**Hand-over note: battery-powered road survey robot**

I visited a pavement-survey contractor that checks highways for cracks, ruts and voids. Crews of two now push carts inside a lane closure. They want a robot that carries the instruments by itself, and would take 30 a year for their depots.

**Instruments (theirs)**
- A camera and line laser, 3 kg together, looking down from at least 1.4 m. The laser line must fall at least 0.5 m ahead of the body.
- A ground radar of up to 45 kg, with a swath of at least 1.1 m. Its antennas must stay within 40 mm of an ordinary road surface, and rise by at least 90 mm for ramps and manoeuvres.
- Readings are triggered by distance travelled, in steps of 1 mm or finer.

**Driving**
- 15 km/h on the level. It must climb 8 degrees with the heaviest radar, and stay put there with the power off.
- It must turn on the spot inside one 3.5 m lane, and move straight sideways onto the shoulder.
- One 8-hour shift per charge, at a mean draw of 1.2 kW. The depots have 48 V chargers.

**Transport**
- Their covered trailer takes 3.3 m length, 1.7 m width and 2.0 m height, and 550 kg.

**Surroundings and safety**
- Rain, spray and road dust all year.
- Emergency stop to ISO 13850, within reach from either side.

**Money**
- They aim at €60,000 a robot without the instruments, and will pay no more than €15,000 in total for tooling.

The crews do their own repairs at the depot, with hand tools and a jack. A worn tyre or a flat battery must not send the robot back to us.

# The design

I budget 520 kg with a 30 kg radar: 512 kg of pieces and 8 kg of cables. With the heaviest radar it is 535 kg. With 2 % rolling resistance, the 8 degree slope asks 535 × 9.81 × 0.159 = 834 N. Over four driven wheels of 198 mm radius that is 41 N m each.

The radar trails 1,150 mm behind the middle. When 45 kg of it is raised, each rear wheel carries 490 × 9.81 / 4 + 45 × 9.81 × 1.61 / 2 = 1.56 kN. At a friction of 0.8, the road can push that wheel with 1.25 kN in any direction. This load sizes the wheel modules.

**Sideways, and round within one lane**

Skid steering has the fewest parts, but it cannot move sideways. I steer all four wheels. With a track of 660 and a wheelbase of 1,040, a turn on the spot needs 58 degrees and sideways travel needs 90. Hard stops stand at 95.

A motor in line with the axle would reach 132 + 105 + 205 = 442 mm from the steering axis. The battery box wall is 305 mm away. So the motor lies across, above the tyre and toward the robot's middle, and drives the axle by an 08B chain. The module then sweeps about 297 mm, which leaves 8 mm to the box.

The drive is a 1.2 kW, 48 V servo with an 8:1 planetary gearbox and sprockets of 13 and 21 teeth. It gives 3.82 × 8 × 21/13 × 0.92 = 45 N m continuous, against the 41 needed. At 15 km/h the motor turns at 2,600 rpm, below its rated 3,000. Its 9 N m power-off brake holds 116 N m at the wheel; the slope asks 36. The axle runs in two 6205 bearings. At rated torque the one beside the chain carries about 2 kN against a 14 kN rating, or 340 million turns. A hollow encoder of 2,500 lines on the axle gives 0.5 mm a line.

Turning a standing rear tyre takes about 2/3 × 0.8 × 1.56 kN × 82 mm = 68 N m. A 400 W servo through 35:1 and a 24:72 spur pair gives 117. The spur pair keeps the kingpin's 30 mm bore free for the wheel's cables. These stand in an arch 745 mm long, so 95 degrees of steering twists them by 128 degrees a metre.

A one-sided leg would put up to 1.56 kN × 122 mm = 190 N m of bending into its guides even at a standstill. I use a fork with a milled 6061 plate on each side of the tyre. Four 16 mm chromed 42CrMo4 rods slide in tubes under a crown plate, with 20 mm of travel each way. In the 1.25 kN case at full droop, each rod sees 1.25 kN × 395 mm / 4 = 123 N m, or 310 MPa. The M12 stud at its foot must keep that joint shut under 1.25 kN × 332 mm / 4 = 104 N m, which is to be tested. Two 19 N/mm springs carry each corner. Raising the heaviest radar lowers the body by 354 N / 38 N/mm = 9 mm at the rear axle and lifts it by 4 mm at the front one.

**Holding the radar close to the road**

A radar fixed to the body would strike the road. With the body 20 mm low at the rear axle and 20 mm high at the front one, its mounting drops 20 × 1150/520 = 44 mm. So the radar runs on four wheels of its own, which put its antennas 28 mm above the road. Two posts let it float 50 mm up and 50 mm down, and ball eyes let it roll and pitch. Six antennas span 1,290 mm.

Each post holds a 750 N screw actuator; the heaviest radar asks 221 N of each. Of the 200 mm stroke, 50 takes up the float and 150 lifts. Under the heaviest radar the springs take back 9 + 13 × 630/1040 = 17 mm of that at the posts. A stroke of 150 mm would leave 83 mm, less than the 90 asked. The case is vacuum-formed ASA over a polyethylene wear plate, because metal below the antennas would blind them.

**Carrying the camera forward**

A single post of 35 × 35 × 2 aluminium tube, 773 mm long, has an end stiffness of 22 N/mm. With the 3 kg instruments alone it would shake below 14 Hz, where a rough road excites it. Two struts and two stays make a frame about 120 mm deep at its feet, which carries the head's overturning moment as push and pull along the tubes. I take the complete head as 8 kg and a jolt of 3 g. The stays then pull with about 1.0 kN, and the struts press on their foot with about 1.2 kN.

**Body, battery and money**

At 30 a year and €15,000 for all tooling, moulded or pressed covers are out. The skin is 2 mm 5052 sheet, laser-cut, bent and welded. The roof lid and radar case need only simple forming moulds. The head's shells are printed in PA12, with no tool at all.

The frame is welded S235 box section. Aluminium side rails would save about 9 kg of 520, which the trailer does not need if the estimated mass holds, and the price would feel.

The 48 V, 280 Ah battery weighs about 123 kg. Its sixteen cells of 174 × 72 × 207 mm stand in two rows of eight, in a case of 800 × 380 × 250 mm. On the deck it would sit 0.4 m higher and need a hoist. I hang it between the axles, where it slides out sideways on polyethylene guides.

The electronics lie on a tray above it, with one two-axis drive per corner. To find its way, the robot has two laser scanners, four ultrasonic sensors and a satellite and inertial navigation unit. Cooling air enters through a filter mat behind the front doors and leaves by two louvred fans. Stays, lift arms and steering housings pass the skin in rubber boots or grommets, and hood and lid sit on foam tape.

A stop button on each side works through two channels and a safety relay. The wheels can brake with 4 × 100 / 0.198 = 2,020 N, which stops 535 kg from 15 km/h in 1.1 s. The relay therefore waits 1.5 s before it removes drive power and drops the brakes.

**Putting it together, and taking it apart**

The frame comes first, then belly and battery box. Each wheel module is built on the bench, raised through the belly and bolted up by its steering housing. Electronics, battery, lifts, waist, hood, boom and head follow, and the radar is pinned on last.

For a tyre, the crew jacks the corner and removes the motor's box, the brake's release lever, the encoder with its cover and bearing cap, the axle locknut, four tie screws, the two outer guide caps and one damper. The outer fork plate then slides off. The hood comes off only after the boom, because the stays pass through it. I accept that for the electronics, which the lid reaches from above. The steering drives lie outside its opening, so a crew is to try changing one with boom and hood taken off.

**Against the brief**

The person detection called for below is not in the model that follows yet, and it holds up its release.

- **Trailer:** size met, at 2,995 × 1,502 × 1,795 mm. The mass is estimated at 520 to 535 kg against 550, to be weighed. If it comes out above that, the frame must be lightened. Even at 550 kg the slope asks only 42 N m.
- **Camera and laser:** met. The lens stands about 1.58 m up, and the laser line falls 0.6 m ahead of the nose.
- **Radar:** swath met, and lift met by calculation. The 150 mm lift shrinks to 133 mm as the springs give under the heaviest radar, 43 mm more than the 90 asked. The float cushions are 20 mm thick and can't take more than that; to take the other 23 mm at the posts, the rear tyres would have to sink 12 mm under 354 N each. The 28 mm antenna height holds on even road. Full opposed suspension travel asks 44 mm of float, and the posts give 50 both ways; following rough road is to be tested.
- **Distance steps:** met at 0.5 mm; tyre wear will need calibration.
- **Speed, slope and holding:** met by calculation. The slope's 41 N m is far below the 100 N m peak at each wheel, but so near the 45 N m continuous that the motors' heat on a long climb is to be measured.
- **Manoeuvres:** met. The swept circle is 3.15 m, and the wheels reach 90 degrees. The radar's wheels do not swivel, so it must be raised first.
- **Eight-hour shift:** met by calculation. I stop charging at 95 % to leave room for braking energy downhill, so even when worn, the battery must hold at least 8 × 1.2 / 0.95 = 10.1 kWh. Counted as worn at 80 %, it needs 12.6 kWh when new, or 247 Ah at the 51.2 V of sixteen cells; the 280 Ah battery holds 14.3 kWh. One of 200 Ah would last only 6.5 h when worn.
- **Travelling by itself:** missed so far. Sensors and computer are fitted; the driving software is to be written and tested. People in its path can't be left to that software alone: safety-rated person detection must trip the safety relay, and it adds to the price. It must reach over 9 m, since the relay leaves the motors live for 1.5 s, or 6.3 m at 15 km/h, and the 116 N m brakes then need about 2 m, or 3 m down an 8 degree slope; whether a detector for outdoor use sees that far is to be checked.
- **48 V charging:** the voltage matches. Whether the depots' chargers suit a lithium iron phosphate battery and its socket is to be checked.
- **Weather:** to be tested, cooling included.
- **ISO 13850:** buttons are on both sides; the stop circuit is to be assessed and tested.
- **Depot repairs:** the tyre comes off with hand tools and a jack. The battery, about 123 kg, also needs a low trolley to slide onto. Both are to be tried by a crew. We supply the trolley with the robot. Two M5 hand screws fix it to the ends of the battery's runners, in the threads that otherwise hold the door, so that the battery can't drop between trolley and box. We also supply a stand to hold the jacked corner while hands are in the fork. Neither trolley nor stand is in the model yet, and the contractor is to be asked whether they may join the hand tools and jack.
- **Price and tooling:** not costed; both are to be worked out from suppliers' quotes before release. Bent sheet, the steel frame, simple forming moulds and printed shells serve them.

design.py (build123d, millimetres) builds the pieces and their assembly, and ends with product, the parts list, where each made piece names the folder of its shop programs. Part 1 of 5:

FILE: design.py
"""Road survey robot: four steered and driven wheels, a laser profile head on a boom and a ground radar on two lifts.
The boom points to -y; +x is the robot's left."""

import math

from build123d import *


X, Y, Z = Vector(1, 0, 0), Vector(0, 1, 0), Vector(0, 0, 1)
SIDES = (1, -1)
CUT = Mode.SUBTRACT
PITCH = {3: 0.5, 4: 0.7, 5: 0.8, 6: 1, 8: 1.25, 10: 1.5, 12: 1.75, 16: 2}
CLEAR = {3: 3.4, 4: 4.5, 5: 5.5, 6: 6.6, 8: 9, 10: 11, 12: 12.5, 16: 16.5}
PILOT = 3.2  # for 4.2 tapping screws
STANDOFF_D, PIN_HOLE, CABLE_WAY, WIRE_WAY = 7.1, 8.2, 22, 12
HOUSING_FIT, KINGPIN_FIT, AXLE_FIT = 0.04, 0.02, 0.01  # interference of bearing seats: P7 in aluminium, m5 and k5 on the shafts
SLIP_FIT, PILOT_FIT = 0.02, 0.04  # play of the rings that a nut sets, g6, and of locating spigots
END_WASHER, AXLE_WASHER = (8.4, 23, 4), (13, 35, 5)  # DIN 6340
WASHER = {6: (6.4, 12, 1.6), 8: (8.4, 16, 1.6)}  # ISO 7089
FINE_PITCH, FINE_RELIEF = 1.5, (1.2, -1, 3)  # threads of the locknuts; the relief: depth, ends below the nut
RIVET_NUT = {5: (7, 12, 7), 6: (9, 14, 8)}  # hole, length, thread
SEAL_T, SEAL_GAP, BUTTON_WAY = 3, 2, 28  # foam tape under hood and lid


def polar(radius, angle, centre=(0, 0)):
    return centre[0] + radius * math.cos(math.radians(angle)), centre[1] + radius * math.sin(math.radians(angle))


def circle_of(count, diameter, start=45, centre=(0, 0)):
    return [polar(diameter / 2, start + 360 * k / count, centre) for k in range(count)]


def corners_of(x, y):
    return [(i * x, j * y) for i in SIDES for j in SIDES]


def tangent_corner(centre, radius, first, second):
    """The rounded corner between a circle's tangents at two angles."""
    return (*polar(radius / math.cos(math.radians(second - first) / 2), (first + second) / 2, centre), radius)


# ---- Chassis
TRACK, WHEELBASE = 660, 1040
SKIN, SKIN_BEND = 2, 2
BODY_X, FLOOR_Z, LEDGE_Z = 495, 572, 828  # inside faces of the tub
FLOOR_Y, CHIN_Y, WAIST_Z = 700, 835, 660
CORNER_Y, NOSE_Y, NOSE_X = 844, 864, 180
LEDGE_X, RIB_Y, ROOT_GAP = 470, 780, 0.2
RAIL_W, RAIL_H, RAIL_Y, TUBE_WALL, TUBE_R = 40, 70, 675, 3, 4  # frame
MEMBER, MEMBER_Z, MEMBER_OFF = 40, 600, 110
RAIL_X, MEMBER_X = BODY_X - RAIL_W / 2, BODY_X - RAIL_W
DECK_Z = MEMBER_Z + MEMBER
INNER_MEMBER_Y, OUTER_MEMBER_Y, BOX_MEMBER_Y = WHEELBASE / 2 - MEMBER_OFF, WHEELBASE / 2 + MEMBER_OFF, 235
PAD_T, PAD_IN = 12, 155
SIDE_SCREW_YS, SIDE_SCREW_Z = (-660, -444, 444, 660), 586
FLOOR_SCREW_YS = (-620, -350, 350, 620)
BOX_SCREW_XS = (-380, -130, 130, 380)
TRAY_SCREW_X = 150
POST_X, HOOD_POST_CAP, HOOD_POST_CAP_T = 372, 37, 12
BOOM_LUG_T, BOOM_LUG_X, SEAT_T, SEAT_W = 8, 90, 12, 45
BOOM_SEAT_Y, STAY_SEAT_Z = -812, 885
LIFT_LUG_T = 10

# ---- Battery box
BOX_Y, BOX_Z, BOX_X, BOX_LIP, COLLAR_X = 213, 202, 497, 40, 415
RUNNER_W, RUNNER_T, RUNNER_X, RUNNER_Y, RUNNER_SCREW_X, DOOR_SCREW_X = 40, 12, 520, 170, 250, 510
SLIDE_X, SLIDE_T, SLIDE_H, SLIDE_PLAY, SLIDE_TAPER, SLIDE_SCREW_XS = 495, 5, 15, 0.3, (310, 410, 18), (-460, -150, 150, 460)  # the taper: from, to, by
BATTERY, BATTERY_SCREW_X = (800, 380, 250), 340
BATTERY_Z = BOX_Z + RUNNER_T + SLIDE_T
BATTERY_STOP, BATTERY_STOP_AT = (50, 30, 35), (315, 100)
BATTERY_STOP_SCREWS = [(side * 15, 0) for side in SIDES]
DOOR_TOP, DOOR_FOOT = (550, 225, 669), (523, 213, BOX_Z)
DOOR_BLOCK, DOOR_BLOCK_Z, DOOR_PULL_Z = (20, 20, 40), 588, 594
PULL, PULL_HOLE = (110, 32), (98, 22)
GLOW, GLOW_Z, GLOW_SCREWS = (76, 14), 218, 30
GLOW_X = (BOX_X + COLLAR_X) / 2
POWER_HOLES, GLOW_HOLE = [(370, -40), (370, 40)], (435, -200)

# ---- Nose, chin, bands and pods
SONAR_Z, LIFT_PLUG_X, RADAR_PLUG, TAIL_PLUG_Z = 765, 150, (-90, -30), 705
TAIL_PLUG_XS = (-LIFT_PLUG_X, RADAR_PLUG[0], LIFT_PLUG_X)
CHIN_MID_S, CHIN_DOOR_S, CHIN_DOOR_FOOT, CHIN_DOOR_TOP, VENT_DOOR_TOP = 84, 72, 3, 155, 143  # up the chin's slope
CHIN_DOOR_W, VENT_DOOR_W, CHIN_GAP = 372, 250, 28
VENT_DOOR_X = (CHIN_DOOR_W + VENT_DOOR_W) / 2 + CHIN_GAP
CHIN_DOORS = ((-VENT_DOOR_X, VENT_DOOR_W), (0, CHIN_DOOR_W), (VENT_DOOR_X, VENT_DOOR_W))  # middle, width
CHIN_PULL, CHIN_STUD_IN, VENT_D, VENT_PITCH, VENT_GRID = 35, (22, 48), 4, 8, (28, 9)
CHIN_DOOR_DEPTH, CHIN_WAY_H, FILTER = 12, 100, (976, 136)  # the doors' seat is sunk behind the chin
FAN, FAN_X, FAN_SCREWS = 80, 130, 71.5
FILTER_T, LOUVRE_FLANGE, STUD_NECK, STUD_BALL = 12, 3, 5, 6.4
NOSE_PLATE_AT, NOSE_SCREWS, SOCKET_PLATE_T = (-277, 803), (-67, 19, 67), 5
GAUGE_AT, GAUGE, KEY_AT, KEY_D = (-25, 0), (40, 16), (46, 0), 22
FLAP_AT, FLAP = (0, -69), (100, 78)
BAND_X, BAND_END_X, BAND_MID_Y, BAND_END_Y, BAND_Z = 551, 518, 227, 836, (678, 816)
BAND_BLOCK, BAND_BLOCK_YS = (15, 25, 25), (-560, 120, 680)
POD_Y, POD_W, POD_X, POD_KNEE_Z, POD_Z, POD_CHAMFER = -764, 122, 638, 725, (599, 817), 18
POD_LINER_T, POD_SCREWS = 5, [(y, z) for y in (-42, 42) for z in (690, 790)]
SCANNER_X, SCANNER_D, SCANNER_H, SCANNER_PLATE, SCANNER_PLATE_T = 584, 98, 76, 104, 3
SCANNER_BOLTS, SCANNER_PLATE_SCREWS = circle_of(3, 70, 0), corners_of(43, 44)
ROD_ANTENNA_X, ROD_ANTENNA_H = 528, 300
BAND_MID_Z = sum(BAND_Z) / 2
LAMP, LAMP_SCREWS, REAR_LAMP_Y = (84, 28), 35, 770
MAST_X, MAST_D, MAST_TOP, WHIP_X, WHIP_TOP = 388, 28, 1146, 230, 1495
MAST_Z, MAST_OUT, MAST_SCREW_ZS, WHIP_Z, WHIP_OUT = 664, 12, (676, 812), 810, 22
AERIAL_WIRES, MAST_TIE_ZS = ((WHIP_X, 732), (MAST_X - 28, 760)), (900, 1040)
MAST_THREAD, MAST_PITCH, MAST_STUD = 15.875, 2.309, 18  # survey antenna mount, 5/8-11 UNC
MAST_RELIEF = (12, 5)
MAST_SOCKET, SOCKET_BAY = (0, -36, 4), (24, 18, 20)  # under the antenna, in a bay between two ribs
BRACKET_T, BRACKET_W, BRACKET_H, BRACKET_OUT, BRACKET_SCREWS = 4, 50, 60, 42, corners_of(15, 11)

# ---- Hood
HOOD_X, HOOD_Y, KNEE_Z = 484, 828, 880
ROOF_X, ROOF_Y, ROOF_Z, ROOF_OPEN_X = 410, 320, 1015, 352
HOOD_Z = LEDGE_Z + SKIN
SKIRT_Z = HOOD_Z + SEAL_GAP
HOOD_POST_L = ROOF_Z - HOOD_POST_CAP_T - FLOOR_Z - MEMBER
HUMP_X, HUMP = 182, ((-325, 1016), (-526, 1016), (-671, 934), (-671, 923.8))
BEACON_Y, BEACON_D, BEACON_H = -447, 84, 94
COVER_OFF, COVER_X, COVER_FOOT, COVER_KNEE_Y, COVER_TOP, COVER_IN_X = 20, 508, (392, 820), 374, (320, 1028), 398
COVER_CHAMFER, COVER_STUDS = 12, corners_of(285, 42)
BEZEL, BEZEL_T, BEZEL_FLOOR, BEZEL_RIM, BEZEL_Z, STOP_Y, START_Y, BUTTON_D = (490, 74), 8, 3, 8, 938, 165, -205, 22
BEZEL_PANEL_END = 100
LID, LID_TOP, LID_SKIRT, LID_H, LID_T, LID_DRAFT = (390, 305), (280, 205), 22, 60, 3, 5
LID_Z, LID_SCREW_X, LID_SCREW_H, UPSTAND_H = ROOF_Z + SKIN + SEAL_GAP, 355, 11, 21

# ---- Boom and head
FOOT_X, FOOT_Y, FOOT_W, FOOT_H, RISER_H = 140, -828, 70, 35, 15
FOOT_BOLT_XS = (-68, -24, 24, 68)
STRUT, STAY, STRUT_WALL, STRUT_R = 35, 25, 2, 3
HEAD_Z, HEAD_TOP, HEAD_X, HEAD_PLATE = 1575, 1795, 83, 6
STRUT_FOOT, STRUT_TOP = (115, -834, HOOD_Z + RISER_H + FOOT_H), (48, -1178, HEAD_Z - HEAD_PLATE)
STAY_PAD, STAY_PAD_T, STAY_BOLT_X = (66, 46), 8, 178
STAY_WINDOW, BOOT_LAP, BOOT_T, NOTCH_PLAY = (STAY_PAD[0] / 2 + 3, STAY_PAD[1] / 2 + 4), 8, 2, 2
STAY_FOOT, STAY_TOP = (145, -712, STAY_SEAT_Z + STAY_PAD_T), (55, -1125, HEAD_TOP - HEAD_PLATE)
BRACKET_FRONT, BRACKET_BACK, BRACKET_HEEL, BRACKET_EAVE = -1210, -1157, -1144, -1105
HEAD_SCREW_Y, HEAD_SCREW_ZS, HEAD_BACK_T = -1189, (1590, 1685, 1777), 12
HEAD_NOSE, HEAD_STEP, HEAD_WALL, HEAD_ROOF = -1550, ((-1340, 1580), (-1370, 1636)), 3, 1790
HEAD_CORE_X, HEAD_PAD_X, HEAD_PAD_END, CHIN_SHELL_X = 80, 88, -1490, (62, 70)
HEAD_BOW, HEAD_CHAMFER, HEAD_SOLE, RIM_SCREW_X, RIM_SCREW_YS = 18, 16, 5, 80, ((-1235, -1317), (-1387, -1443))
SPINE_X, SPINE_T, SPINE_END, SPINE_Z = -43, 10, -1505, (1580, 1787)
SPINE_BACK_ZS, SPINE_SCREW_YS = (1660, 1710, 1760), (-1235, -1430)
CAMERA_AT, CAMERA_TILT, LASER_AT = (-1262, 1678), -2, (-1470, 1690)  # the camera's lens stands close behind its window
OPTIC_SCREWS, CAMERA_WINDOW_Y, CAMERA_WINDOW_D, WINDOW_D, GLASS_D, GLASS_T = corners_of(20, 30), -1265, 34, 54, 62, 2

# ---- Wheel module: x outboard, y toward the motor, z from the road
TYRE_R, TYRE_W, KNOB_H, RIM_D, RIM_LIP_D = 198, 165, 7, 203, 214
AXLE_Z = TYRE_R
WHEEL_BOLTS, RIM_BORE, RIM_DISC = circle_of(4, 100), 60, (-6, 2)
FORK_X, FORK_T, FORK_TOP, FORK_BOSS = 122, 20, 134, 45
FORK_OUT = FORK_X + FORK_T / 2
BEARING_BORE, BEARING_D, BEARING_W = 25, 52, 15  # 6205
CAP_T, CAP_HOLE, CAP_TOP, CAP_BOLTS = 10, 46, 56, circle_of(4, 72)
MOTOR_PLATE_T = 10
MOTOR_PLATE_X = FORK_OUT + CAP_T
TIE_AT, TIE_D, TIE_BORE, TIE_BOSS, TIE_BOLTS = (180, 158), 60, 30, 32, circle_of(4, 45)  # inside the motor's box
TIE_SCREWS = [(TIE_AT[0] + u, TIE_AT[1] + v) for u, v in TIE_BOLTS]
SPACER_AT, SPACER_D, GUARD_STUDS = (198, 114), 20, [(122, 118), (172, 118)]
AXLE_D, HUB_SEAT_D, HUB, HUB_FLANGE_D, HUB_D = 38, 28, (-20, 40), 124, 44
DRIVE_SHAFT_D, DRIVE_COLLAR, DRIVE_HUB, DRIVE_KEY_AT, ENCODER_SHAFT_D, AXLE_END = 20, 12, 28, 25, 12, 176
CHAIN_PITCH, ROLLER_D, CHAIN_H, TOOTH_W, MOTOR_TEETH, AXLE_TEETH = 12.7, 8.5, 11.8, 7.2, 13, 21  # ISO 606 08B
CHAIN_SPAN, CHAIN_LEAN = 285, 34
MOTOR_AT = polar(CHAIN_SPAN, 90 - CHAIN_LEAN)
SPROCKET_X = MOTOR_PLATE_X + DRIVE_COLLAR
CHAIN_X = SPROCKET_X + DRIVE_HUB - TOOTH_W / 2
SPROCKET_HUB_D, SPROCKET_HUB_L, SPROCKET_BORE = 42, SPROCKET_X + DRIVE_HUB - FORK_OUT, 38
CASE_R, CASE_DEPTH, CASE_T = 56, 45, 1.5
CASE_STUDS = [polar(across, 180 - CHAIN_LEAN, polar(along, 90 - CHAIN_LEAN)) for along, across in ((81, -9), (230, -9), (197, -67), (119, -67))]
TENSIONER_D, TENSIONER_SLEEVE, TENSIONER_L, TENSIONER_THROW = 30, 20, 34, 20
TAKE_UP, CAP_SLOT_W = 4, 7  # the motor plate, with chain case and motor's box, is set outward along the chain as it wears
GEARBOX_D, GEARBOX_PILOT, GEARBOX_BOLTS = 80, 60, circle_of(4, 70)
DRIVE_GEARBOX, DRIVE_MOTOR, DRIVE_RATIO = 105, (80, 205), 8  # lengths, frame size
GUARD_Y, GUARD_X, GUARD_Z, GUARD_T, GUARD_CUT = (104.5, 218.5), 197, (303, 523.5), 1.5, (138, 402)
GUARD_HOLE, GUARD_PITCH, GUARD_WAY, GUARD_CABLE_Z, GUARD_TOP_YS = 7, 19, 30, 505, (135, 195)
ENCODER_D, ENCODER_SCREW, ENCODER_WALL = 58, 36, 2.5
GUIDE_Y, GUIDE_D, GUIDE_Z, GUIDE_SPIGOT, GUIDE_COLLAR = 72, 28, 364, 25, (34, 15)
GUIDE_THREAD, GUIDE_STUD, GUIDE_CAP_H, GUIDE_CAP_FLATS, GUIDE_CAP_TAP, GUIDE_CAP_ROOM = 24, 11, 18, 30, 13.5, 16
SPIGOT_PLAY = 0.2  # the tubes are set on their rods, then tightened
ROD_D, ROD_L, ROD_THREAD, ROD_STUD, ROD_COLLAR_D, ROD_COLLAR, BUMPER_H = 16, 146, 12, 19, 26, 4, 8
ROD_FIT, ROD_CHROME = 0.03, 0.02  # f7 over the hard chrome; the chrome's thickness
ROD_GROUND_D = ROD_D - ROD_FIT - 2 * ROD_CHROME
BUSH_D, BUSH_L, BUSH_ZS, WIPER_D, WIPER_W = 18, 15, (4, 78), 22, 3  # from the tube's mouth
CROWN_Z, CROWN_T, CROWN_GAP, CROWN_BOLTS = 471, 20, (88, 22), circle_of(6, 76, 0)
CROWN_WAIST, CROWN_EDGE_HOLE = (50, 65), 20
CLEVIS, CLEVIS_EYE, CLEVIS_GAP, CLEVIS_EAR, CLEVIS_BOLT = (96, 32, 10), 22, 20, 24, 36
FORK_Z, CROWN_TOP = AXLE_Z + FORK_TOP, CROWN_Z + CROWN_T
LOWER_EYE, UPPER_EYE = FORK_Z + CLEVIS_EYE, CROWN_TOP + CLEVIS[2] - CLEVIS_EYE
SHOCK_L, SPRING_SEAT, SPRING_D, SPRING_WIRE, SPRING_COILS = UPPER_EYE - LOWER_EYE, 22, 42, 5, 8.5
DROOP, BUMP, DAMPER_STROKE = 20, 20, 45  # the buffers meet at BUMP, and have 5 to give before the dampers close

# ---- Steering head above the belly
HOUSING_D, HOUSING_Z, HOUSING_H, FLANGE_D, FLANGE_T, HOUSING_PILOT, FLANGE_WAY = 115, 530, 100, 156, 18, 100, 164
HOUSING_BOLTS = circle_of(6, 136, 30)
TAPER_BORE, TAPER_D, TAPER_W, SEAL_W = 50, 80, 20, 8  # 32010 bearings, 60 x 80 x 8 seal
KINGPIN_D, KINGPIN_BORE, KINGPIN_FLANGE, KINGPIN_TOP, PORT_D, CABLE_PORT_D, PORT_Z = 60, 30, (96, 10), 680, 20, 28, 511
LOWER_BEARING_Z, GEAR_Z = HOUSING_Z + 10, HOUSING_Z + HOUSING_H
MODULE, GEAR_TEETH, PINION_TEETH, BACKLASH, GEAR_HUB, GEAR_W = 2, 72, 24, 0.16, 15, 20
PINION_X = -MODULE * (GEAR_TEETH + PINION_TEETH) / 2
KINGPIN_KEY, HUB_KEY, SPROCKET_KEY, DRIVE_KEY = (10, 8, 28), (8, 7, 56), (8, 7, 45), (6, 6, 25)  # DIN 6885
SADDLE_Z, SADDLE_T, SADDLE, PILLAR_D, PILLAR_SPIGOT = 676, 10, (-142, -37, 80), 20, (14, 8)
PILLARS = [(PINION_X + x, y) for x, y in corners_of(30, 66)]
STEER_STOP, STOP_R, STOP_T, STOP_SCREWS = 95, (40, 99), 8, [polar(56, side * 22) for side in SIDES]
KINGPIN_CABLES = ((14, 3.5, -7, 0.5), (6, -7, -4, -1.5), (5, -6.5, 4, 5))  # diameter, place in the bore, height in the guard's grommet
INSERT_Z, INSERT_H, ARCH_Z = 562, 16, 930
HOME_AT, HOME_MARK = (-49, 33), 12
STEER_GEARBOX, STEER_MOTOR, STEER_RATIO = 115, (60, 115), 35

# ---- Radar and lifts
RADAR_Y, LIFT_X, LIFT_STROKE, LIFT_CLEAR = 1150, 365, 200, 100
RADAR, RADAR_CORNER, RADAR_Z, RADAR_RIM_Z, RADAR_TOP = (750, 160), 75, 25, 60, 138
RADAR_WALL, RIM_DRAFT, TRAY_KNEE_Z, TRAY_LEAN, WEAR_T = 3, 4, 51, 17, 5
SHOULDER_Z, LEDGE, HIP_IN, HIP_CORNER = 93, (24, 96), 62, 30  # the lid: a skirt, a ledge (inset, height) and a hipped roof
GASKET_GAP, GASKET_LIP, GASKET_GRIP, NUT_PLATE = 2, (1.5, 5), 0.3, (40, 16, 6)
RADAR_SPINE, RADAR_SPINE_T, RADAR_PILLAR_D = (680, 90), 6, 22
RADAR_PILLARS = corners_of(270, 74) + corners_of(662, 60)
ANTENNA, ANTENNA_XS, ANTENNA_BOSS, FOAM_T = (166, 230, 54), (-562, -370, -170, 170, 370, 562), 74, 20
RADAR_UNIT, RADAR_UNIT_SCREWS = (120, 170, 70), corners_of(48, 70)
BOW_X, BOW_GAP, BOW_T, BOW_TOP, BOW_KNEE, BOW_BOLT_Y, BOW_SPACER_D = 620, 54, 3, 155, 212, 78, 20
BOW_SLOT, BOW_SLOT_W = ((203, 126), (220, 96)), 6
CASTOR_Y, CASTOR_R, CASTOR_W, CASTOR_BORE = 235, 60, 46, 15
CASTOR_HUB, CASTOR_RACE_D, CASTOR_SPIGOT = (40, 44), 20, 14  # round two 6002 bearings
HANDLE_SPAN, HANDLE_H, HANDLE_BAR = 117, 48, (18, 22)
TAB_SCREW_XS, TAB_L, TAB_W, TAB_Z = (520, 500), 102, 18, 77
LIFT_FOOT, LIFT_FOOT_T = (60, 130), 10
LIFT_EYE = RADAR_TOP + LIFT_FOOT_T + CLEVIS_EYE
LIFT_CLEVIS, LIFT_GAP, LIFT_LEAD_IN, LIFT_BOLT_Y = (112, 32, 8), 17, 5, 47
BALL_D, BALL_W, EYE_D, EYE_W, ROD_SHOULDER = 16, 12, 26, 9, 16  # the lift's ball eye, ISO 12240 series K
BUFFER_D, BUFFER_H, BUFFER_STUD, BUFFER_Y, RADAR_PITCH, RADAR_ROLL = 20, 25, 6, 25, 10, 4.5
BUFFER_TOP = LIFT_CLEVIS[2] + BUFFER_H - CLEVIS_EYE
TILT_BAR, TILT_BAR_D = (74, 30, 10), 42
TILT_BAR_Z = LIFT_EYE + (BUFFER_Y + BUFFER_D / 2) * math.sin(math.radians(RADAR_PITCH)) + BUFFER_TOP * math.cos(math.radians(RADAR_PITCH))
POST, POST_WALL, POST_Z, POST_CAP_T, POST_GUIDE_H = 55, 5, (450, 960), 6, 70
POST_R, POST_SCREW_Z, POST_SCREW_OFF, POST_WIRE_Z = 3, 463, 16, 948
FLOAT_DOWN, FLOAT_UP, CUSHION_H = 50, 50, 20  # from a level road
ACTUATOR_D, ACTUATOR_ROD = 42, 30
SLIDE_FIT, SLIDER_T, SLIDER_NOTCH_R, SLIDER_NOTCH = 0.2, 8, 16, 4  # the notch passes the cable's grommet
SLIDER_SCREWS, LIFT_LEAD, LIFT_LEAD_D = [(side * 12, -side * 12) for side in SIDES], (-13, -13), 8
ACTUATOR_Z, ACTUATOR_TOP = POST_Z[0] + POST_GUIDE_H + FLOAT_DOWN + CUSHION_H, POST_Z[1] - FLOAT_UP - BUFFER_H
POST_PLATE_T, POST_PLATE_Z, POST_BOLT_X, POST_BOLT_ZS = 8, (470, 735), 18, (530, 620, 710)
ARM_T, ARM_Y, ARM_Z, ARM_TAB, ARM_BAR, ARM_WINDOW = 20, 750, (485, 597), (820, 728), 16, (795, 1055)
ARM_BOLTS = [(768, 668), (802, 690), (768, 710)]
ARM_SLOT, ARM_SLOT_AT = (ARM_T / 2 + 2, 47), (0, 18)  # in the rear chin

# ---- Electronics
TRAY, TRAY_T, TRAY_LIP = (340, 430), 4, 26
TRAY_Z = DECK_Z + TRAY_T
UNIT_BASE, UNIT_EAR, PLUG_H, DRIVE_AT = 3, 7, 12, (212, 315)
UNITS = {  # size, sockets, places on the tray
    "Servo drive": ((190, 120, 55), 10, corners_of(*DRIVE_AT)),
    "Computer": ((230, 170, 75), 8, [(-195, -130)]),
    "Motion controller": ((150, 100, 45), 13, [(-235, 30)]),
    "Radio router": ((150, 100, 35), 6, [(-235, 165)]),
    "Navigation unit": ((110, 90, 50), 4, [(0, 10)]),
    "Converter 24 V": ((150, 90, 40), 5, [(235, -175)]),
    "Converter 12 V": ((150, 90, 40), 7, [(50, -175)]),
    "Fuse bar": ((150, 40, 28), 6, [(0, 130)]),
    "Bus bar": ((150, 40, 28), 9, [(0, 200)]),
    "Contactor": ((70, 60, 70), 3, [(148, 200)]),
    "Main fuse": ((106, 50, 35), 6, [(268, 120)]),
    "Safety relay": ((100, 45, 75), 3, [(50, -85)]),
    "Brake chopper": ((120, 60, 45), 4, [(0, 268)]),
    "Brake resistor": ((160, 80, 40), 3, [(0, 355)]),
}
BOARD_ROWS = {  # y: pitch, plugs
    44: (35, ("relay inputs", "right buttons", "left buttons", "contactor")),
    26: (21, ("relay outputs", "laser", "drive 1", "drive 2", "drive 3", "drive 4", "beacon")),
    -42: (20, ("controller", "key", "right lift", "left lift", "supply", "fans", "lamps")),
}
BOARD_PLUGS = {name: ((k - (len(names) - 1) / 2) * pitch, y) for y, (pitch, names) in BOARD_ROWS.items() for k, name in enumerate(names)}
BOARD, BOARD_T, BOARD_AT, BOARD_HOLES, BOARD_LIFT = (160, 110), 1.6, (225, -10), corners_of(74, 49), 10
BOARD_POLE, BOARD_PLUG_TOP = 3.81, 9.2


# ---- Features
def outline(*corners):
    """A sketch through corners (x, y) or (x, y, radius)."""
    with BuildSketch() as sketch:
        Polygon(*[c[:2] for c in corners], align=None)
        for x, y, radius in [c for c in corners if len(c) > 2]:
            fillet(sketch.vertices().sort_by_distance((x, y, 0))[0], radius)
    return sketch.sketch


def oblong(x, y, radius=0, centre=(0, 0)):
    """A rectangle of half sizes x and y."""
    return outline(*[(centre[0] + i * x, centre[1] + j * y, radius)[:3 if radius else 2] for i, j in ((1, 1), (-1, 1), (-1, -1), (1, -1))])


def slot(span, width):
    """Round ends on the origin and at span along x."""
    with BuildSketch() as sketch:
        with Locations((span / 2, 0)):
            SlotCenterToCenter(span, width)
    return sketch.sketch


def pad(sketch, start, end, plane=Plane.XY, mode=Mode.ADD):
    extrude(plane.offset(start) * sketch, end - start, dir=plane.z_dir, mode=mode)


def plate(sketch, thickness, mode=Mode.ADD):
    pad(sketch, -thickness / 2, thickness / 2, mode=mode)


def block(xs, ys, zs, mode=Mode.ADD):
    with Locations(tuple(sum(pair) / 2 for pair in (xs, ys, zs))):
        Box(*(abs(b - a) for a, b in (xs, ys, zs)), mode=mode)


def pins(diameter, points, way, length, mode=Mode.ADD):
    with Locations(*[Plane(Vector(p), z_dir=way) for p in points]):
        Cylinder(diameter / 2, length, align=(Align.CENTER, Align.CENTER, Align.MIN), mode=mode)


def drill(diameter, points, way, depth):
    pins(diameter, points, way, depth, CUT)


def through(diameter, points, plane=Plane.XY, reach=30):
    """Holes square to a plane, to reach on either side of it."""
    drill(diameter, [plane.from_local_coords((*p, -reach)) for p in points], plane.z_dir, 2 * reach)


def turned(*corners):
    """A half section about Z through corners (radius, z) or (radius, z, chamfer)."""
    points = []
    for k, corner in enumerate(corners):
        at = Vector(corner[:2])
        beside = [Vector(corners[j % len(corners)][:2]) for j in (k - 1, k + 1)]
        points += [at + (p - at).normalized() * corner[2] for p in beside] if len(corner) > 2 else [at]
    return Plane.XZ * outline(*[(p.X, p.Y) for p in points])


def turn(*corners, mode=Mode.ADD):
    revolve(turned(*corners), Axis.Z, mode=mode)


def ring(bore, outside, start, end, mode=Mode.ADD):
    turn((bore / 2, start), (outside / 2, start), (outside / 2, end), (bore / 2, end), mode=mode)


def sink(section, points, way):
    tool = Solid.revolve(section.face(), 360, Axis.Z)
    add([Plane(Vector(p), z_dir=way) * tool for p in points], mode=CUT)


def tap(size, points, way, depth):
    """Blind tapped holes: the thread, three pitches of drilled core and the drill's point."""
    core, floor = (size - PITCH[size]) / 2, depth + 3 * PITCH[size]
    sink(turned((0, 0), (size / 2, 0), (size / 2, depth), (core, depth), (core, floor), (0, floor + 0.6 * core)), points, way)


def countersink(size, points, way, depth):
    head, hole = 1.12 * size, CLEAR[size] / 2
    sink(turned((0, 0), (head, 0), (hole, head - hole), (hole, depth), (0, depth)), points, way)


def hexagon(across, start, end):
    pad(outline(*circle_of(6, across / math.cos(math.pi / 6), 0)), start, end)


def key_slot(key, plane, mode=CUT):
    """A key, or its seat, standing on a plane and lying along that plane's x."""
    width, height, length = key
    with BuildSketch() as seat:
        SlotOverall(length, width)
    pad(seat.sketch, 0, height, plane, mode)


def key_floor(key, shaft):
    return shaft / 2 - {6: 3.5, 8: 4, 10: 5}[key[0]]


def key_roof(key, shaft):
    return key_floor(key, shaft) + key[1] + 0.3


def keyway(key, bore, start, end, side=1):
    block((0, side * key_roof(key, bore)), (-key[0] / 2, key[0] / 2), (start, end), CUT)


def keyed_bore(key, bore, length):
    r = bore / 2
    turn((0, 0), (r + 0.5, 0), (r, 0.5), (r, length - 0.5), (r + 0.5, length), (0, length), mode=CUT)
    keyway(key, bore, 0, length)


def spur(teeth):
    """Involute teeth of 20 degrees, one of them on +x."""
    pitch = MODULE * teeth / 2
    base, root, tip = pitch * math.cos(math.radians(20)), pitch - 1.25 * MODULE, pitch + MODULE
    involute = lambda r: math.tan(math.acos(base / r)) - math.acos(base / r)
    half = lambda r: math.degrees((math.pi * MODULE - 2 * BACKLASH) / (4 * pitch) + involute(pitch) - involute(max(r, base)))
    start = max(root, base)
    radii = (start, (2 * start + tip) / 3, tip)
    with BuildSketch() as sketch:
        with BuildLine():
            for middle in [360 * k / teeth for k in range(teeth)]:
                for side in SIDES:
                    ThreePointArc(*[polar(r, middle + side * half(r)) for r in radii])
                    if start > root:
                        Line(polar(root, middle + side * half(root)), polar(start, middle + side * half(root)))
                ThreePointArc(*[polar(tip, middle + side * half(tip)) for side in (-1, 0, 1)])
                ThreePointArc(polar(root, middle + half(root)), polar(root, middle + 180 / teeth), polar(root, middle + 360 / teeth - half(root)))
        make_face()
    return sketch.sketch


def fold(*facets, inside, thickness=SKIN, radius=SKIN_BEND):
    """Bent sheet. Each facet is a polygon on the side that faces the point inside, and is bent off the first earlier facet that shares an edge with it."""
    facets = [[Vector(p) for p in facet] for facet in facets]
    faces = [Face(Wire.make_polygon(facet)) for facet in facets]
    rims = [list(zip(facet, facet[1:] + facet[:1])) for facet in facets]
    normal = faces[0].normal_at()
    normals, bends = [normal if normal.dot(facets[0][0] - Vector(inside)) > 0 else -normal], []
    lies_on = lambda p, a, way: (p - a).cross(way).length < 1e-3
    shared = lambda a, b, p, q: all(lies_on(v, p, (q - p).normalized()) for v in (a, b)) and (a + b - p - q).length < (q - p).length
    for child in range(1, len(facets)):
        parent, a, b = next((k, a, b) for k in range(child) for a, b in rims[child] for p, q in rims[k] if shared(a, b, p, q))
        way, middle = (b - a).normalized(), (a + b) / 2
        across = [way.cross(Face(Wire.make_polygon(facets[k])).normal_at()) for k in (parent, child)]
        back, on = [v if Face(Wire.make_polygon(facets[k])).is_inside(middle + v * 0.5) else -v for v, k in zip(across, (parent, child))]
        angle, axis = (-back).get_angle(on), (-back).cross(on).normalized()
        normals.append(normals[parent].rotate(Axis((0, 0, 0), axis), angle))
        reach = -radius if on.dot(normals[parent]) < 0 else radius + thickness
        setback = abs(reach) * math.tan(math.radians(angle / 2))
        ends = a - way * (setback + thickness), b + way * (setback + thickness)
        for k, v in ((parent, back), (child, on)):
            faces[k] = faces[k].cut(Face(Wire.make_polygon([ends[0] - v * thickness, ends[1] - v * thickness, ends[1] + v * setback, ends[0] + v * setback]))).face()
        bends.append((parent, child, a, way, (b - a).length, back * setback, on * setback, reach, axis, angle))
    solids = [Solid.extrude(face, n * thickness) for face, n in zip(faces, normals)]
    for parent, child, a, way, length, back, on, reach, axis, angle in bends:
        spans = [[(Vector(v) - a).dot(way) for v in faces[k].vertices() if lies_on(Vector(v), a + shift, way)] for k, shift in ((parent, back), (child, on))]
        first, last = (a + back + way * s for s in (max(0, *map(min, spans)), min(length, *map(max, spans))))
        crossing = [(b[2] + b[5 + (b[0] != k)], b[3]) for b in bends for k in (parent, child) if k in b[:2] and b[1] != child]
        first, last = (p + way * side * thickness * any(lies_on(p, *line) for line in crossing) for p, side in ((first, 1), (last, -1)))  # corner reliefs
        wall = normals[parent] * thickness
        solids.append(Solid.revolve(Face(Wire.make_polygon([first, last, last + wall, first + wall])), angle, Axis(first + normals[parent] * reach, axis)))
    add(solids[0].fuse(*solids[1:]))


def strip(section, ends):
    """The facets of a profile: section is a run of points, ends(point) gives its place at both ends of the strip."""
    return [[*ends(a), *ends(b)[::-1]] for a, b in zip(section, section[1:])]


def flange(a, b, out, trim=(0, 0)):
    a, b = Vector(a), Vector(b)
    way = (b - a).normalized()
    return [a, b, b + out - way * trim[1], a + out + way * trim[0]]


def pan(face, level, gap=0.3):
    """A face and the four flanges that run from its edges to the rim level(point), with open corners."""
    edges = [(Vector(a), Vector(b)) for a, b in zip(face, face[1:] + face[:1])]
    roots = [(a + (b - a).normalized() * gap, b - (b - a).normalized() * gap) for a, b in edges]
    return face, *[[a, b, level(b), level(a)] for a, b in roots]


def hollow(width, height, wall, length, radius=0):
    """A length of box section, centred on the origin, along Z."""
    plate(oblong(width / 2, height / 2, radius), length)
    plate(oblong(width / 2 - wall, height / 2 - wall, max(radius - wall, 0)), length, CUT)


def dome(rows, radius, wall=0):
    """A formed shape through rows (half length, half width, corner radius, z), open at the first row; with wall, its room."""
    slopes = [[(b[k] - a[k]) / abs(b[3] - a[3]) for k in (0, 1)] for a, b in zip(rows, rows[1:])]
    up = math.copysign(1, rows[-1][3] - rows[0][3])
    shifts = [(0, [wall * math.hypot(1, s) for s in slopes[0]])]
    for below, above in zip(slopes, slopes[1:]):
        drop = wall * (math.hypot(1, above[0]) - math.hypot(1, below[0])) / (below[0] - above[0])
        shifts.append((drop, [wall * math.hypot(1, s) + s * drop for s in below]))
    shifts.append((wall, [wall * (math.hypot(1, s) + s) for s in slopes[-1]]))
    with BuildPart(mode=Mode.PRIVATE) as body:
        loft([Plane.XY.offset(z - up * drop) * oblong(x - dx, y - dy, r - dx) for (x, y, r, z), (drop, (dx, dy)) in zip(rows, shifts)], ruled=True)
        hollows = [above[0] > below[0] for below, above in zip(slopes, slopes[1:])] + [False]
        for (*_, z), (drop, _), is_hollow in zip(rows[1:], shifts[1:], hollows):
            fillet([e for e in body.edges() if all(abs(v.Z - z + up * drop) < 1e-3 for v in e.vertices())], radius + wall if is_hollow else radius - wall)
    return body.part


def between(a, b, at, index=0):
    """The point on the line through a and b whose coordinate at index is at."""
    share = (at - a[index]) / (b[index] - a[index])
    return tuple(p + (q - p) * share for p, q in zip(a, b))


# ---- Slanted faces that several pieces share; each plane lies on the outside, with z pointing out
def chin_plane(end, x=0):
    slope = Vector(0, end * (CHIN_Y - FLOOR_Y), WAIST_Z - FLOOR_Z).normalized()
    return Plane(Vector(x, end * FLOOR_Y, FLOOR_Z) + slope * CHIN_MID_S, -end * X, (-end * X).cross(slope)).offset(SKIN)


def door_seat(x):
    return Plane(chin_plane(-1, x).location * Pos(0, CHIN_DOOR_S - CHIN_MID_S, -CHIN_DOOR_DEPTH))


def end_plane(end, x, z):
    if abs(x) < NOSE_X:
        return Plane((x, end * NOSE_Y, z), -end * X, end * Y).offset(SKIN)
    y = between((NOSE_X, NOSE_Y), (BODY_X, CORNER_Y), abs(x))[1]
    out = Vector(math.copysign(NOSE_Y - CORNER_Y, x), end * (BODY_X - NOSE_X), 0).normalized()
    return Plane((x, end * y, z), Z.cross(out), out).offset(SKIN)


def wing_x(y):
    return between((BAND_MID_Y, BAND_X), (BAND_END_Y, BAND_END_X), abs(y))[1]


NOSE_PANEL = end_plane(-1, *NOSE_PLATE_AT)
REAR_LAMP = Plane((wing_x(REAR_LAMP_Y), REAR_LAMP_Y, BAND_MID_Z), z_dir=(BAND_END_Y - BAND_MID_Y, BAND_X - BAND_END_X, 0), x_dir=(BAND_END_X - BAND_X, BAND_END_Y - BAND_MID_Y, 0)).offset(SKIN)
POD_SLOPE = Plane(((BAND_X + POD_X) / 2, 0, (POD_Z[1] + POD_KNEE_Z) / 2), Y, (POD_Z[1] - POD_KNEE_Z, 0, POD_X - BAND_X)).offset(SKIN)
HOOD_SLOPE = Plane(between((HOOD_X, 0, KNEE_Z), (ROOF_X, 0, ROOF_Z), BEZEL_Z - COVER_OFF / 2, 2), Y, (ROOF_Z - KNEE_Z, 0, HOOD_X - ROOF_X)).offset(SKIN)
COVER_SLOPE = HOOD_SLOPE.offset(COVER_OFF)
FRONT_SLOPE = Plane((0, -HOOD_Y, KNEE_Z), X, (0, KNEE_Z - ROOF_Z, HOOD_Y - ROOF_Y)).offset(SKIN)
STAY_WINDOW_AT = (STAY_BOLT_X + 12 - STAY_PAD[0] / 2, (HOOD_Y + STAY_FOOT[1]) / FRONT_SLOPE.y_dir.Y)
NOTCH_X, NOTCH_Y = FOOT_X + NOTCH_PLAY, -FOOT_Y - FOOT_W / 2 - NOTCH_PLAY
SIDE_WIRES = [(0, BAND_MID_Z), (REAR_LAMP.offset(BODY_X - REAR_LAMP.origin.X).origin.Y, BAND_MID_Z)]
DOOR_FACE = Plane((between(DOOR_FOOT, DOOR_TOP, DOOR_PULL_Z, 2)[0], 0, DOOR_PULL_Z), Y, (DOOR_TOP[2] - DOOR_FOOT[2], 0, DOOR_FOOT[0] - DOOR_TOP[0])).offset(SKIN)
RADAR_SKIRT = Plane((0, -RADAR[1] + (TAB_Z - RADAR_RIM_Z - GASKET_GAP) * math.tan(math.radians(RIM_DRAFT)), TAB_Z), X, (0, *polar(1, 180 - RIM_DRAFT)))
LID_WALL = Plane((0, LID[1] - LID_SCREW_H * math.tan(math.radians(LID_DRAFT)), LID_Z + LID_SCREW_H), -X, (0, *polar(1, LID_DRAFT)))


def door_cheek(side):
    """The inside of a door's side flange at its screw; y runs up the flange, z out of it."""
    up = Vector(0, side * (DOOR_TOP[1] - DOOR_FOOT[1]), DOOR_TOP[2] - DOOR_FOOT[2]).normalized()
    y = between(DOOR_FOOT, DOOR_TOP, DOOR_BLOCK_Z, 2)[1]
    return Plane((BODY_X + SKIN + DOOR_BLOCK[0] / 2, side * y, DOOR_BLOCK_Z), -side * X, (-side * X).cross(up))


def door_block_screw(side):
    at = door_cheek(side).from_local_coords((0, DOOR_BLOCK[2] / 4, -DOOR_BLOCK[1] / 2))
    return at.Y, at.Z


def chin_studs(width):
    return corners_of(width / 2 - CHIN_STUD_IN[0], CHIN_STUD_IN[1])


def band_screws():
    zs = BAND_Z[0] + BAND_BLOCK[2] / 2, BAND_Z[1] - BAND_BLOCK[2] / 2
    return [(y, z) for y in BAND_BLOCK_YS for z in zs]


def hood_slope_z(y):
    """The height of the hood's front slope."""
    return between((ROOF_Y, ROOF_Z), (HOOD_Y, KNEE_Z), abs(y))[1] + SKIN * math.hypot(1, (ROOF_Z - KNEE_Z) / (HOOD_Y - ROOF_Y))


# ---- Frame
def make_side_rail():
    """Lies along Z; +X is outboard and +Y up."""
    middle = FLOOR_Z + RAIL_H / 2
    with BuildPart() as rail:
        hollow(RAIL_W, RAIL_H, TUBE_WALL, 2 * RAIL_Y, TUBE_R)
        drill(RIVET_NUT[5][0], [(RAIL_W / 2, SIDE_SCREW_Z - middle, y) for y in SIDE_SCREW_YS], -X, 2 * TUBE_WALL)
        drill(RIVET_NUT[6][0], [(RAIL_W / 2, z - middle, y) for y, z in map(door_block_screw, SIDES)], -X, 2 * TUBE_WALL)
        drill(RIVET_NUT[5][0], [(0, -RAIL_H / 2, y) for y in FLOOR_SCREW_YS], Y, 2 * TUBE_WALL)
    return rail.part


def member(size, xs):
    with BuildPart() as tube:
        hollow(MEMBER, MEMBER, TUBE_WALL, 2 * MEMBER_X, TUBE_R)
        drill(size, [(0, MEMBER / 2, x) for x in xs], -Y, 2 * TUBE_WALL)
    return tube.part


def make_cross_member():
    return member(7, [0])  # vent


def make_tray_member():
    return member(RIVET_NUT[5][0], [-TRAY_SCREW_X, TRAY_SCREW_X])


def make_battery_member():
    return member(RIVET_NUT[6][0], BOX_SCREW_XS)


def make_steering_pad():
    outboard = MEMBER_X - TRACK / 2
    with BuildPart() as part:
        plate(oblong((outboard + PAD_IN) / 2, MEMBER_OFF, 6, ((outboard - PAD_IN) / 2, 0)), PAD_T)
        through(HOUSING_PILOT, [(0, 0)])
        through(CLEAR[8], HOUSING_BOLTS)
        through(PILLAR_SPIGOT[0], PILLARS)
    return part.part


def make_boom_lug():
    back, front = -OUTER_MEMBER_Y + MEMBER / 2, -OUTER_MEMBER_Y - MEMBER / 2
    stay, seat, half = STAY_SEAT_Z - SEAT_T, LEDGE_Z - SEAT_T, SEAT_W / 2 - 5
    with BuildPart() as lug:
        plate(outline((back - 5, DECK_Z), (back - 5, DECK_Z + 40, 20), (STAY_FOOT[1] + half, stay), (STAY_FOOT[1] - half, stay), (STAY_FOOT[1] - half - 30, seat, 10), (BOOM_SEAT_Y - half, seat),
                      (BOOM_SEAT_Y - half, seat - 35, 20), (front - 15, MEMBER_Z + 5, 10), (front, MEMBER_Z + 5), (front, DECK_Z)), BOOM_LUG_T)
        plate(outline((-665, 670, 10), (-715, 810, 10), (-780, 780, 10)), BOOM_LUG_T, CUT)
    return lug.part


def make_boom_seat():
    with BuildPart() as seat:
        Box(2 * (BOOM_LUG_X + 10), SEAT_W, SEAT_T)
        through(8, [(x, 0) for x in FOOT_BOLT_XS])
    return seat.part


def make_stay_seat():
    with BuildPart() as seat:
        Box(2 * (STAY_BOLT_X + 16), SEAT_W, SEAT_T)
        through(8, [(side * STAY_BOLT_X, 0) for side in SIDES])
    return seat.part


def make_lift_lug():
    front, back = OUTER_MEMBER_Y - MEMBER / 2, OUTER_MEMBER_Y + MEMBER / 2
    with BuildPart() as lug:
        plate(outline((front + 5, DECK_Z), (front + 5, 690, 20), (back + 20, ARM_TAB[1] + 2, 20), (ARM_TAB[0] + 4, ARM_TAB[1] + 2, 10), (ARM_TAB[0] + 4, 668, 10), (730, MEMBER_Z + 5, 20),
                      (back, MEMBER_Z + 5), (back, DECK_Z)), LIFT_LUG_T)
        through(10, ARM_BOLTS)
    return lug.part


def make_hood_post():
    with BuildPart() as post:
        hollow(MEMBER, MEMBER, TUBE_WALL, HOOD_POST_L, TUBE_R)
    return post.part


def make_hood_post_cap():
    """With the lid off, an M10 eye bolt takes the place of its screw, to lift or lash the robot."""
    with BuildPart() as cap:
        plate(oblong(HOOD_POST_CAP / 2, HOOD_POST_CAP / 2, 3), HOOD_POST_CAP_T)
        through(10, [(0, 0)])
    return cap.part


# ---- Tub
def make_belly():
    half, sunk = BODY_X - 0.5, CHIN_DOOR_DEPTH / chin_plane(-1).y_dir.Z
    section = [(SKIN - CORNER_Y, WAIST_Z), (sunk - CHIN_Y, WAIST_Z), (sunk - FLOOR_Y, FLOOR_Z), (FLOOR_Y, FLOOR_Z), (CHIN_Y, WAIST_Z)]
    lip, front, floor, rear = strip(section, lambda p: [(side * half, *p) for side in SIDES])
    level = Plane.XY.offset(FLOOR_Z)
    with BuildPart() as belly:
        fold(floor, front, lip, rear, inside=(0, 0, LEDGE_Z))
        through(FLANGE_WAY, corners_of(TRACK / 2, WHEELBASE / 2), level)
        through(CLEAR[5], [(side * RAIL_X, y) for side in SIDES for y in FLOOR_SCREW_YS], level)
        through(CLEAR[6], [(x, end * BOX_MEMBER_Y) for x in BOX_SCREW_XS for end in SIDES], level)
        through(CABLE_WAY, POWER_HOLES, level)  # battery leads
        through(WIRE_WAY, [(side * GLOW_HOLE[0], GLOW_HOLE[1]) for side in SIDES], level)
        for x, width in CHIN_DOORS:
            pad(oblong(width / 2 - 2 * CHIN_STUD_IN[0], CHIN_WAY_H / 2, 8), -5, 5, door_seat(x), CUT)
            through(WIRE_WAY, chin_studs(width), door_seat(x), 5)
        for side in SIDES:  # fan outlets and the slots for the lift arms
            fan = chin_plane(1, side * FAN_X)
            through(CLEAR[4], corners_of(FAN_SCREWS / 2, FAN_SCREWS / 2), fan, 5)
            through(9, [(0, 0), *circle_of(6, 24, 0), *circle_of(12, 47, 0), *circle_of(18, 70, 0)], fan, 5)
            pad(oblong(*ARM_SLOT, 3, ARM_SLOT_AT), -5, 5, chin_plane(1, side * LIFT_X), CUT)
    return belly.part


def tub_side(hand):
    half = [(FLOOR_Y + 1, FLOOR_Z - SKIN), (CHIN_Y + 1, WAIST_Z - SKIN), (CORNER_Y + SKIN, WAIST_Z - SKIN), (CORNER_Y + SKIN, LEDGE_Z)]
    wall = [(BODY_X, y, z) for y, z in half] + [(BODY_X, -y, z) for y, z in half[::-1]]
    ledge = flange((BODY_X, RIB_Y - ROOT_GAP, LEDGE_Z), (BODY_X, ROOT_GAP - RIB_Y, LEDGE_Z), X * (LEDGE_X - BODY_X))
    face = Plane.YZ.offset(BODY_X)
    with BuildPart() as side:
        fold(wall, ledge, inside=(0, 0, WAIST_Z))
        through(CLEAR[5], [(y, SIDE_SCREW_Z) for y in SIDE_SCREW_YS] + band_screws() + [(POD_Y + y, z) for y, z in POD_SCREWS], face, 5)
        through(CLEAR[6], map(door_block_screw, SIDES), face, 5)
        through(WIRE_WAY, SIDE_WIRES, face, 5)
        through(50, [(POD_Y, 740)], face, 5)
        if hand < 0:
            mirror(about=Plane.YZ, mode=Mode.REPLACE)
    return side.part


def make_left_side():
    return tub_side(1)


def make_right_side():
    return tub_side(-1)


def end_wall(end):
    x, y = between((NOSE_X, NOSE_Y), (BODY_X, CORNER_Y), BODY_X - 0.15)
    plan = [(-NOSE_X, NOSE_Y), (NOSE_X, NOSE_Y)], [(NOSE_X, NOSE_Y), (x, y)], [(-NOSE_X, NOSE_Y), (-x, y)]
    return [strip(run, lambda p: [(p[0], end * p[1], z) for z in (WAIST_Z, LEDGE_Z)])[0] for run in plan]


def make_nose():
    with BuildPart() as nose:
        fold(*end_wall(-1), inside=(0, 0, WAIST_Z))
        through(CLEAR[16], [(0, 0)], end_plane(-1, 0, SONAR_Z))
        through(CLEAR[4], [(x, side * 15) for x in NOSE_SCREWS for side in SIDES], NOSE_PANEL)
        through(KEY_D + 0.5, [KEY_AT], NOSE_PANEL)
        pad(oblong(GAUGE[0] / 2 + 0.3, GAUGE[1] / 2 + 0.3, 2, GAUGE_AT), -5, 5, NOSE_PANEL, CUT)
        pad(oblong(FLAP[0] / 2 + 1.5, FLAP[1] / 2 + 1.5, 3, FLAP_AT), -5, 5, NOSE_PANEL, CUT)
    return nose.part


def make_tail():
    with BuildPart() as tail:
        fold(*end_wall(1), inside=(0, 0, WAIST_Z))
        through(CLEAR[16], [(0, 0)] + [(-x, TAIL_PLUG_Z - SONAR_Z) for x in TAIL_PLUG_XS], end_plane(1, 0, SONAR_Z))
        for side in SIDES:
            through(CLEAR[4], BRACKET_SCREWS, end_plane(1, side * WHIP_X, WHIP_Z - BRACKET_H + 22))
            through(CLEAR[8], [(0, z) for z in MAST_SCREW_ZS], end_plane(1, side * MAST_X, 0))
            for x, z in AERIAL_WIRES:
                through(WIRE_WAY, [(0, 0)], end_plane(1, side * x, z))
    return tail.part


def make_tail_rib():
    half = [(BODY_X + SKIN, RIB_Y), (BODY_X + SKIN, CORNER_Y + SKIN - ROOT_GAP), (NOSE_X, NOSE_Y + SKIN)]
    with BuildPart() as rib:
        pad(outline(*half, *[(-x, y) for x, y in half[::-1]]), 0, SKIN)
    return rib.part


def make_top_rib():
    """Over the nose: the tail's rib, with holes for the boom."""
    with BuildPart() as rib:
        add(make_tail_rib())
        through(CLEAR[8], [(x, -BOOM_SEAT_Y) for x in FOOT_BOLT_XS])
        through(CABLE_WAY + 16, [(side * STRUT_FOOT[0], -STRUT_FOOT[1]) for side in SIDES])  # under the struts, well clear of the head's cables
    return rib.part


def make_bottom_rib():
    half = [(BODY_X, CHIN_Y + 1), (BODY_X, CORNER_Y - 0.1), (NOSE_X, NOSE_Y - 0.1)]
    with BuildPart() as rib:
        pad(outline(*half, *[(-x, y) for x, y in half[::-1]]), 0, SKIN)
    return rib.part

def make_socket_plate():
    """Behind the nose: carries the charge socket and the gauge"""
    with BuildPart() as part:
        pad(oblong(78, 73, 5, (0, -50)), -SOCKET_PLATE_T, 0)
        through(4, [(x, side * 15) for x in NOSE_SCREWS for side in SIDES])
        through(KEY_D + 0.5, [KEY_AT])
        through(4, [(FLAP_AT[0] + x, FLAP_AT[1] + y) for x, y in corners_of(60, 28)])
        through(3, [(GAUGE_AT[0] + side * 27, GAUGE_AT[1]) for side in SIDES])
        plate(oblong(GAUGE[0] / 2 + 0.3, GAUGE[1] / 2 + 0.3, 2, GAUGE_AT), 10, CUT)
        plate(oblong(FLAP[0] / 2 + 1.5, FLAP[1] / 2 + 1.5, 3, FLAP_AT), 10, CUT)
    return part.part


def chin_door(width, top):
    """A flat panel whose face lies flush with the chin, on z = 0."""
    pad(oblong(width / 2, (top - CHIN_DOOR_FOOT) / 2, 3, (0, (top + CHIN_DOOR_FOOT) / 2 - CHIN_DOOR_S)), -SKIN, 0)
    through(STANDOFF_D, chin_studs(width))
    plate(oblong(PULL_HOLE[0] / 2, PULL_HOLE[1] / 2, 2, (0, CHIN_PULL)), 2 * SKIN, CUT)


def make_chin_door():
    with BuildPart() as door:
        chin_door(CHIN_DOOR_W, CHIN_DOOR_TOP)
    return door.part


def make_vent_door():
    """Its lower half is finely perforated."""
    columns, rows = VENT_GRID
    grid = [((column - (columns - 1 - row % 2) / 2) * VENT_PITCH, -row * VENT_PITCH * math.sin(math.radians(60))) for row in range(rows) for column in range(columns - row % 2)]
    with BuildPart() as door:
        chin_door(VENT_DOOR_W, VENT_DOOR_TOP)
        through(VENT_D, [p for p in grid if all(math.dist(p, stud) > 1.5 * VENT_PITCH for stud in chin_studs(VENT_DOOR_W))])
    return door.part


def make_vent_filter():
    """Open-cell foam that the three doors press on the belly; the cooling air comes in through it, by the gaps round the doors and by their vents."""
    with BuildPart() as mat:
        plate(oblong(FILTER[0] / 2, FILTER[1] / 2, 3), FILTER_T)
        for x, width in CHIN_DOORS:
            plate(oblong(PULL_HOLE[0] / 2, PULL_HOLE[1] / 2, 2, (x, CHIN_PULL)), FILTER_T, CUT)
            through(WIRE_WAY + 4, [(x + u, v) for u, v in chin_studs(width)])
    return mat.part


# ---- Bands and pods
def channel(first, last):
    """The facets of a side band between two places along y."""
    x = lambda y: min(wing_x(y), BAND_X)
    web = strip([first, last], lambda y: [(x(y), y, z) for z in BAND_Z])[0]
    return web, *[[(x(first), first, z), (x(last), last, z), (BODY_X + SKIN, last, z), (BODY_X + SKIN, first, z)] for z in BAND_Z]


def make_band():
    with BuildPart() as band:
        fold(*channel(-BAND_MID_Y, BAND_MID_Y), inside=(0, 0, BAND_MID_Z))
        through(CLEAR[16], [(0, BAND_MID_Z)], Plane.YZ.offset(BAND_X))
    return band.part


def make_front_wing():
    with BuildPart() as wing:
        fold(*channel(POD_Y + POD_W / 2 + 0.15, -BAND_MID_Y), inside=(0, 0, BAND_MID_Z))
    return wing.part


def make_rear_wing():
    with BuildPart() as wing:
        fold(*channel(BAND_MID_Y, BAND_END_Y - 0.15), inside=(0, 0, BAND_MID_Z))
        through(PILOT, [(side * LAMP_SCREWS, 0) for side in SIDES], REAR_LAMP, 5)
        through(8, [(0, 0)], REAR_LAMP, 5)
    return wing.part


def make_band_cap():
    with BuildPart() as cap:
        plate(oblong((BAND_END_X - BODY_X) / 2, (BAND_Z[1] - BAND_Z[0]) / 2 + SKIN, 2), SKIN)
    return cap.part


def make_band_block():
    with BuildPart() as part:
        Box(*BAND_BLOCK)
        through(5, [(0, 0)], Plane.YZ)
    return part.part


POD_SECTION = [(BODY_X + SKIN, POD_Z[1]), (BAND_X, POD_Z[1]), (POD_X, POD_KNEE_Z), (POD_X, POD_Z[0]), (BODY_X + SKIN + POD_CHAMFER, POD_Z[0]), (BODY_X + 2 * SKIN, POD_Z[0] + POD_CHAMFER - SKIN)]


def make_pod_shell():
    floor = Plane.XY.offset(POD_Z[0]).shift_origin((SCANNER_X, 0, POD_Z[0]))
    with BuildPart() as shell:
        fold(*strip(POD_SECTION, lambda p: [(p[0], side * (POD_W / 2 - SKIN), p[1]) for side in SIDES]), inside=(BAND_X, 0, POD_KNEE_Z))
        through(CLEAR[16], [(ROD_ANTENNA_X, 0)], Plane.XY.offset(POD_Z[1]), 5)
        through(PILOT, [(side * LAMP_SCREWS, 0) for side in SIDES], POD_SLOPE, 5)
        through(8, [(0, 0)], POD_SLOPE, 5)
        through(PILOT, SCANNER_PLATE_SCREWS, floor, 5)
        through(84, [(0, 0)], floor, 5)
    return shell.part


def make_pod_cheek():
    inner, top, foot = BODY_X + SKIN, POD_Z[1] + SKIN, POD_Z[0] - SKIN
    with BuildPart() as cheek:
        plate(outline((inner, top), (BAND_X + 1, top, 4), (POD_X + SKIN, POD_KNEE_Z + 1, 4), (POD_X + SKIN, foot, 4), (inner + POD_CHAMFER - 1, foot, 4), (inner, POD_Z[0] + POD_CHAMFER - 3)), SKIN)
    return cheek.part


def make_pod_liner():
    foot = POD_Z[0] + POD_CHAMFER + 1
    with BuildPart() as liner:
        plate(oblong(POD_W / 2 - SKIN, (POD_Z[1] - foot) / 2, 0, (0, (POD_Z[1] + foot) / 2)), POD_LINER_T)
        plate(oblong(30, 55, 10, (0, 755)), POD_LINER_T, CUT)
        through(5, POD_SCREWS)
    return liner.part


def make_scanner_plate():
    with BuildPart() as part:
        plate(oblong(SCANNER_PLATE / 2, SCANNER_PLATE / 2, 8), SCANNER_PLATE_T)
        through(CLEAR[4], SCANNER_PLATE_SCREWS + SCANNER_BOLTS)
        through(24, [(0, 0)])
    return part.part


def make_antenna_bracket():
    """Its back lies on z = 0 and its shelf's top on y = 0"""
    section = [(-BRACKET_H, BRACKET_T), (-BRACKET_T, BRACKET_T), (-BRACKET_T, BRACKET_OUT)]
    with BuildPart() as bracket:
        fold(*strip(section, lambda p: [(side * BRACKET_W / 2, *p) for side in SIDES]), inside=(0, -30, 30), thickness=BRACKET_T, radius=BRACKET_T + 1)
        through(4, [(x, y + 22 - BRACKET_H) for x, y in BRACKET_SCREWS])
        drill(CLEAR[10], [(0, 0, WHIP_OUT)], -Y, BRACKET_T)
    return bracket.part


def make_mast():
    top, r, stud, neck = MAST_TOP - MAST_Z, MAST_D / 2, MAST_THREAD / 2, MAST_RELIEF[0] / 2
    with BuildPart() as mast:
        turn((0, 0), (r, 0, 1), (r, top, 1), (neck, top), (neck, top + MAST_RELIEF[1]), (stud, top + MAST_RELIEF[1]), (stud, top + MAST_STUD, 1.8), (0, top + MAST_STUD))
        block((MAST_OUT, MAST_D), (-MAST_D, MAST_D), (0, SKIRT_Z - MAST_Z), CUT)  # lies on the tail
        tap(8, [(MAST_OUT, 0, z - MAST_Z) for z in MAST_SCREW_ZS], -X, 16)
    return mast.part


# ---- Battery box and doors
def floor_screws():
    return corners_of(RUNNER_SCREW_X, RUNNER_Y) + [(BATTERY_STOP_AT[0] + u, BATTERY_STOP_AT[1] + v) for u, v in BATTERY_STOP_SCREWS]
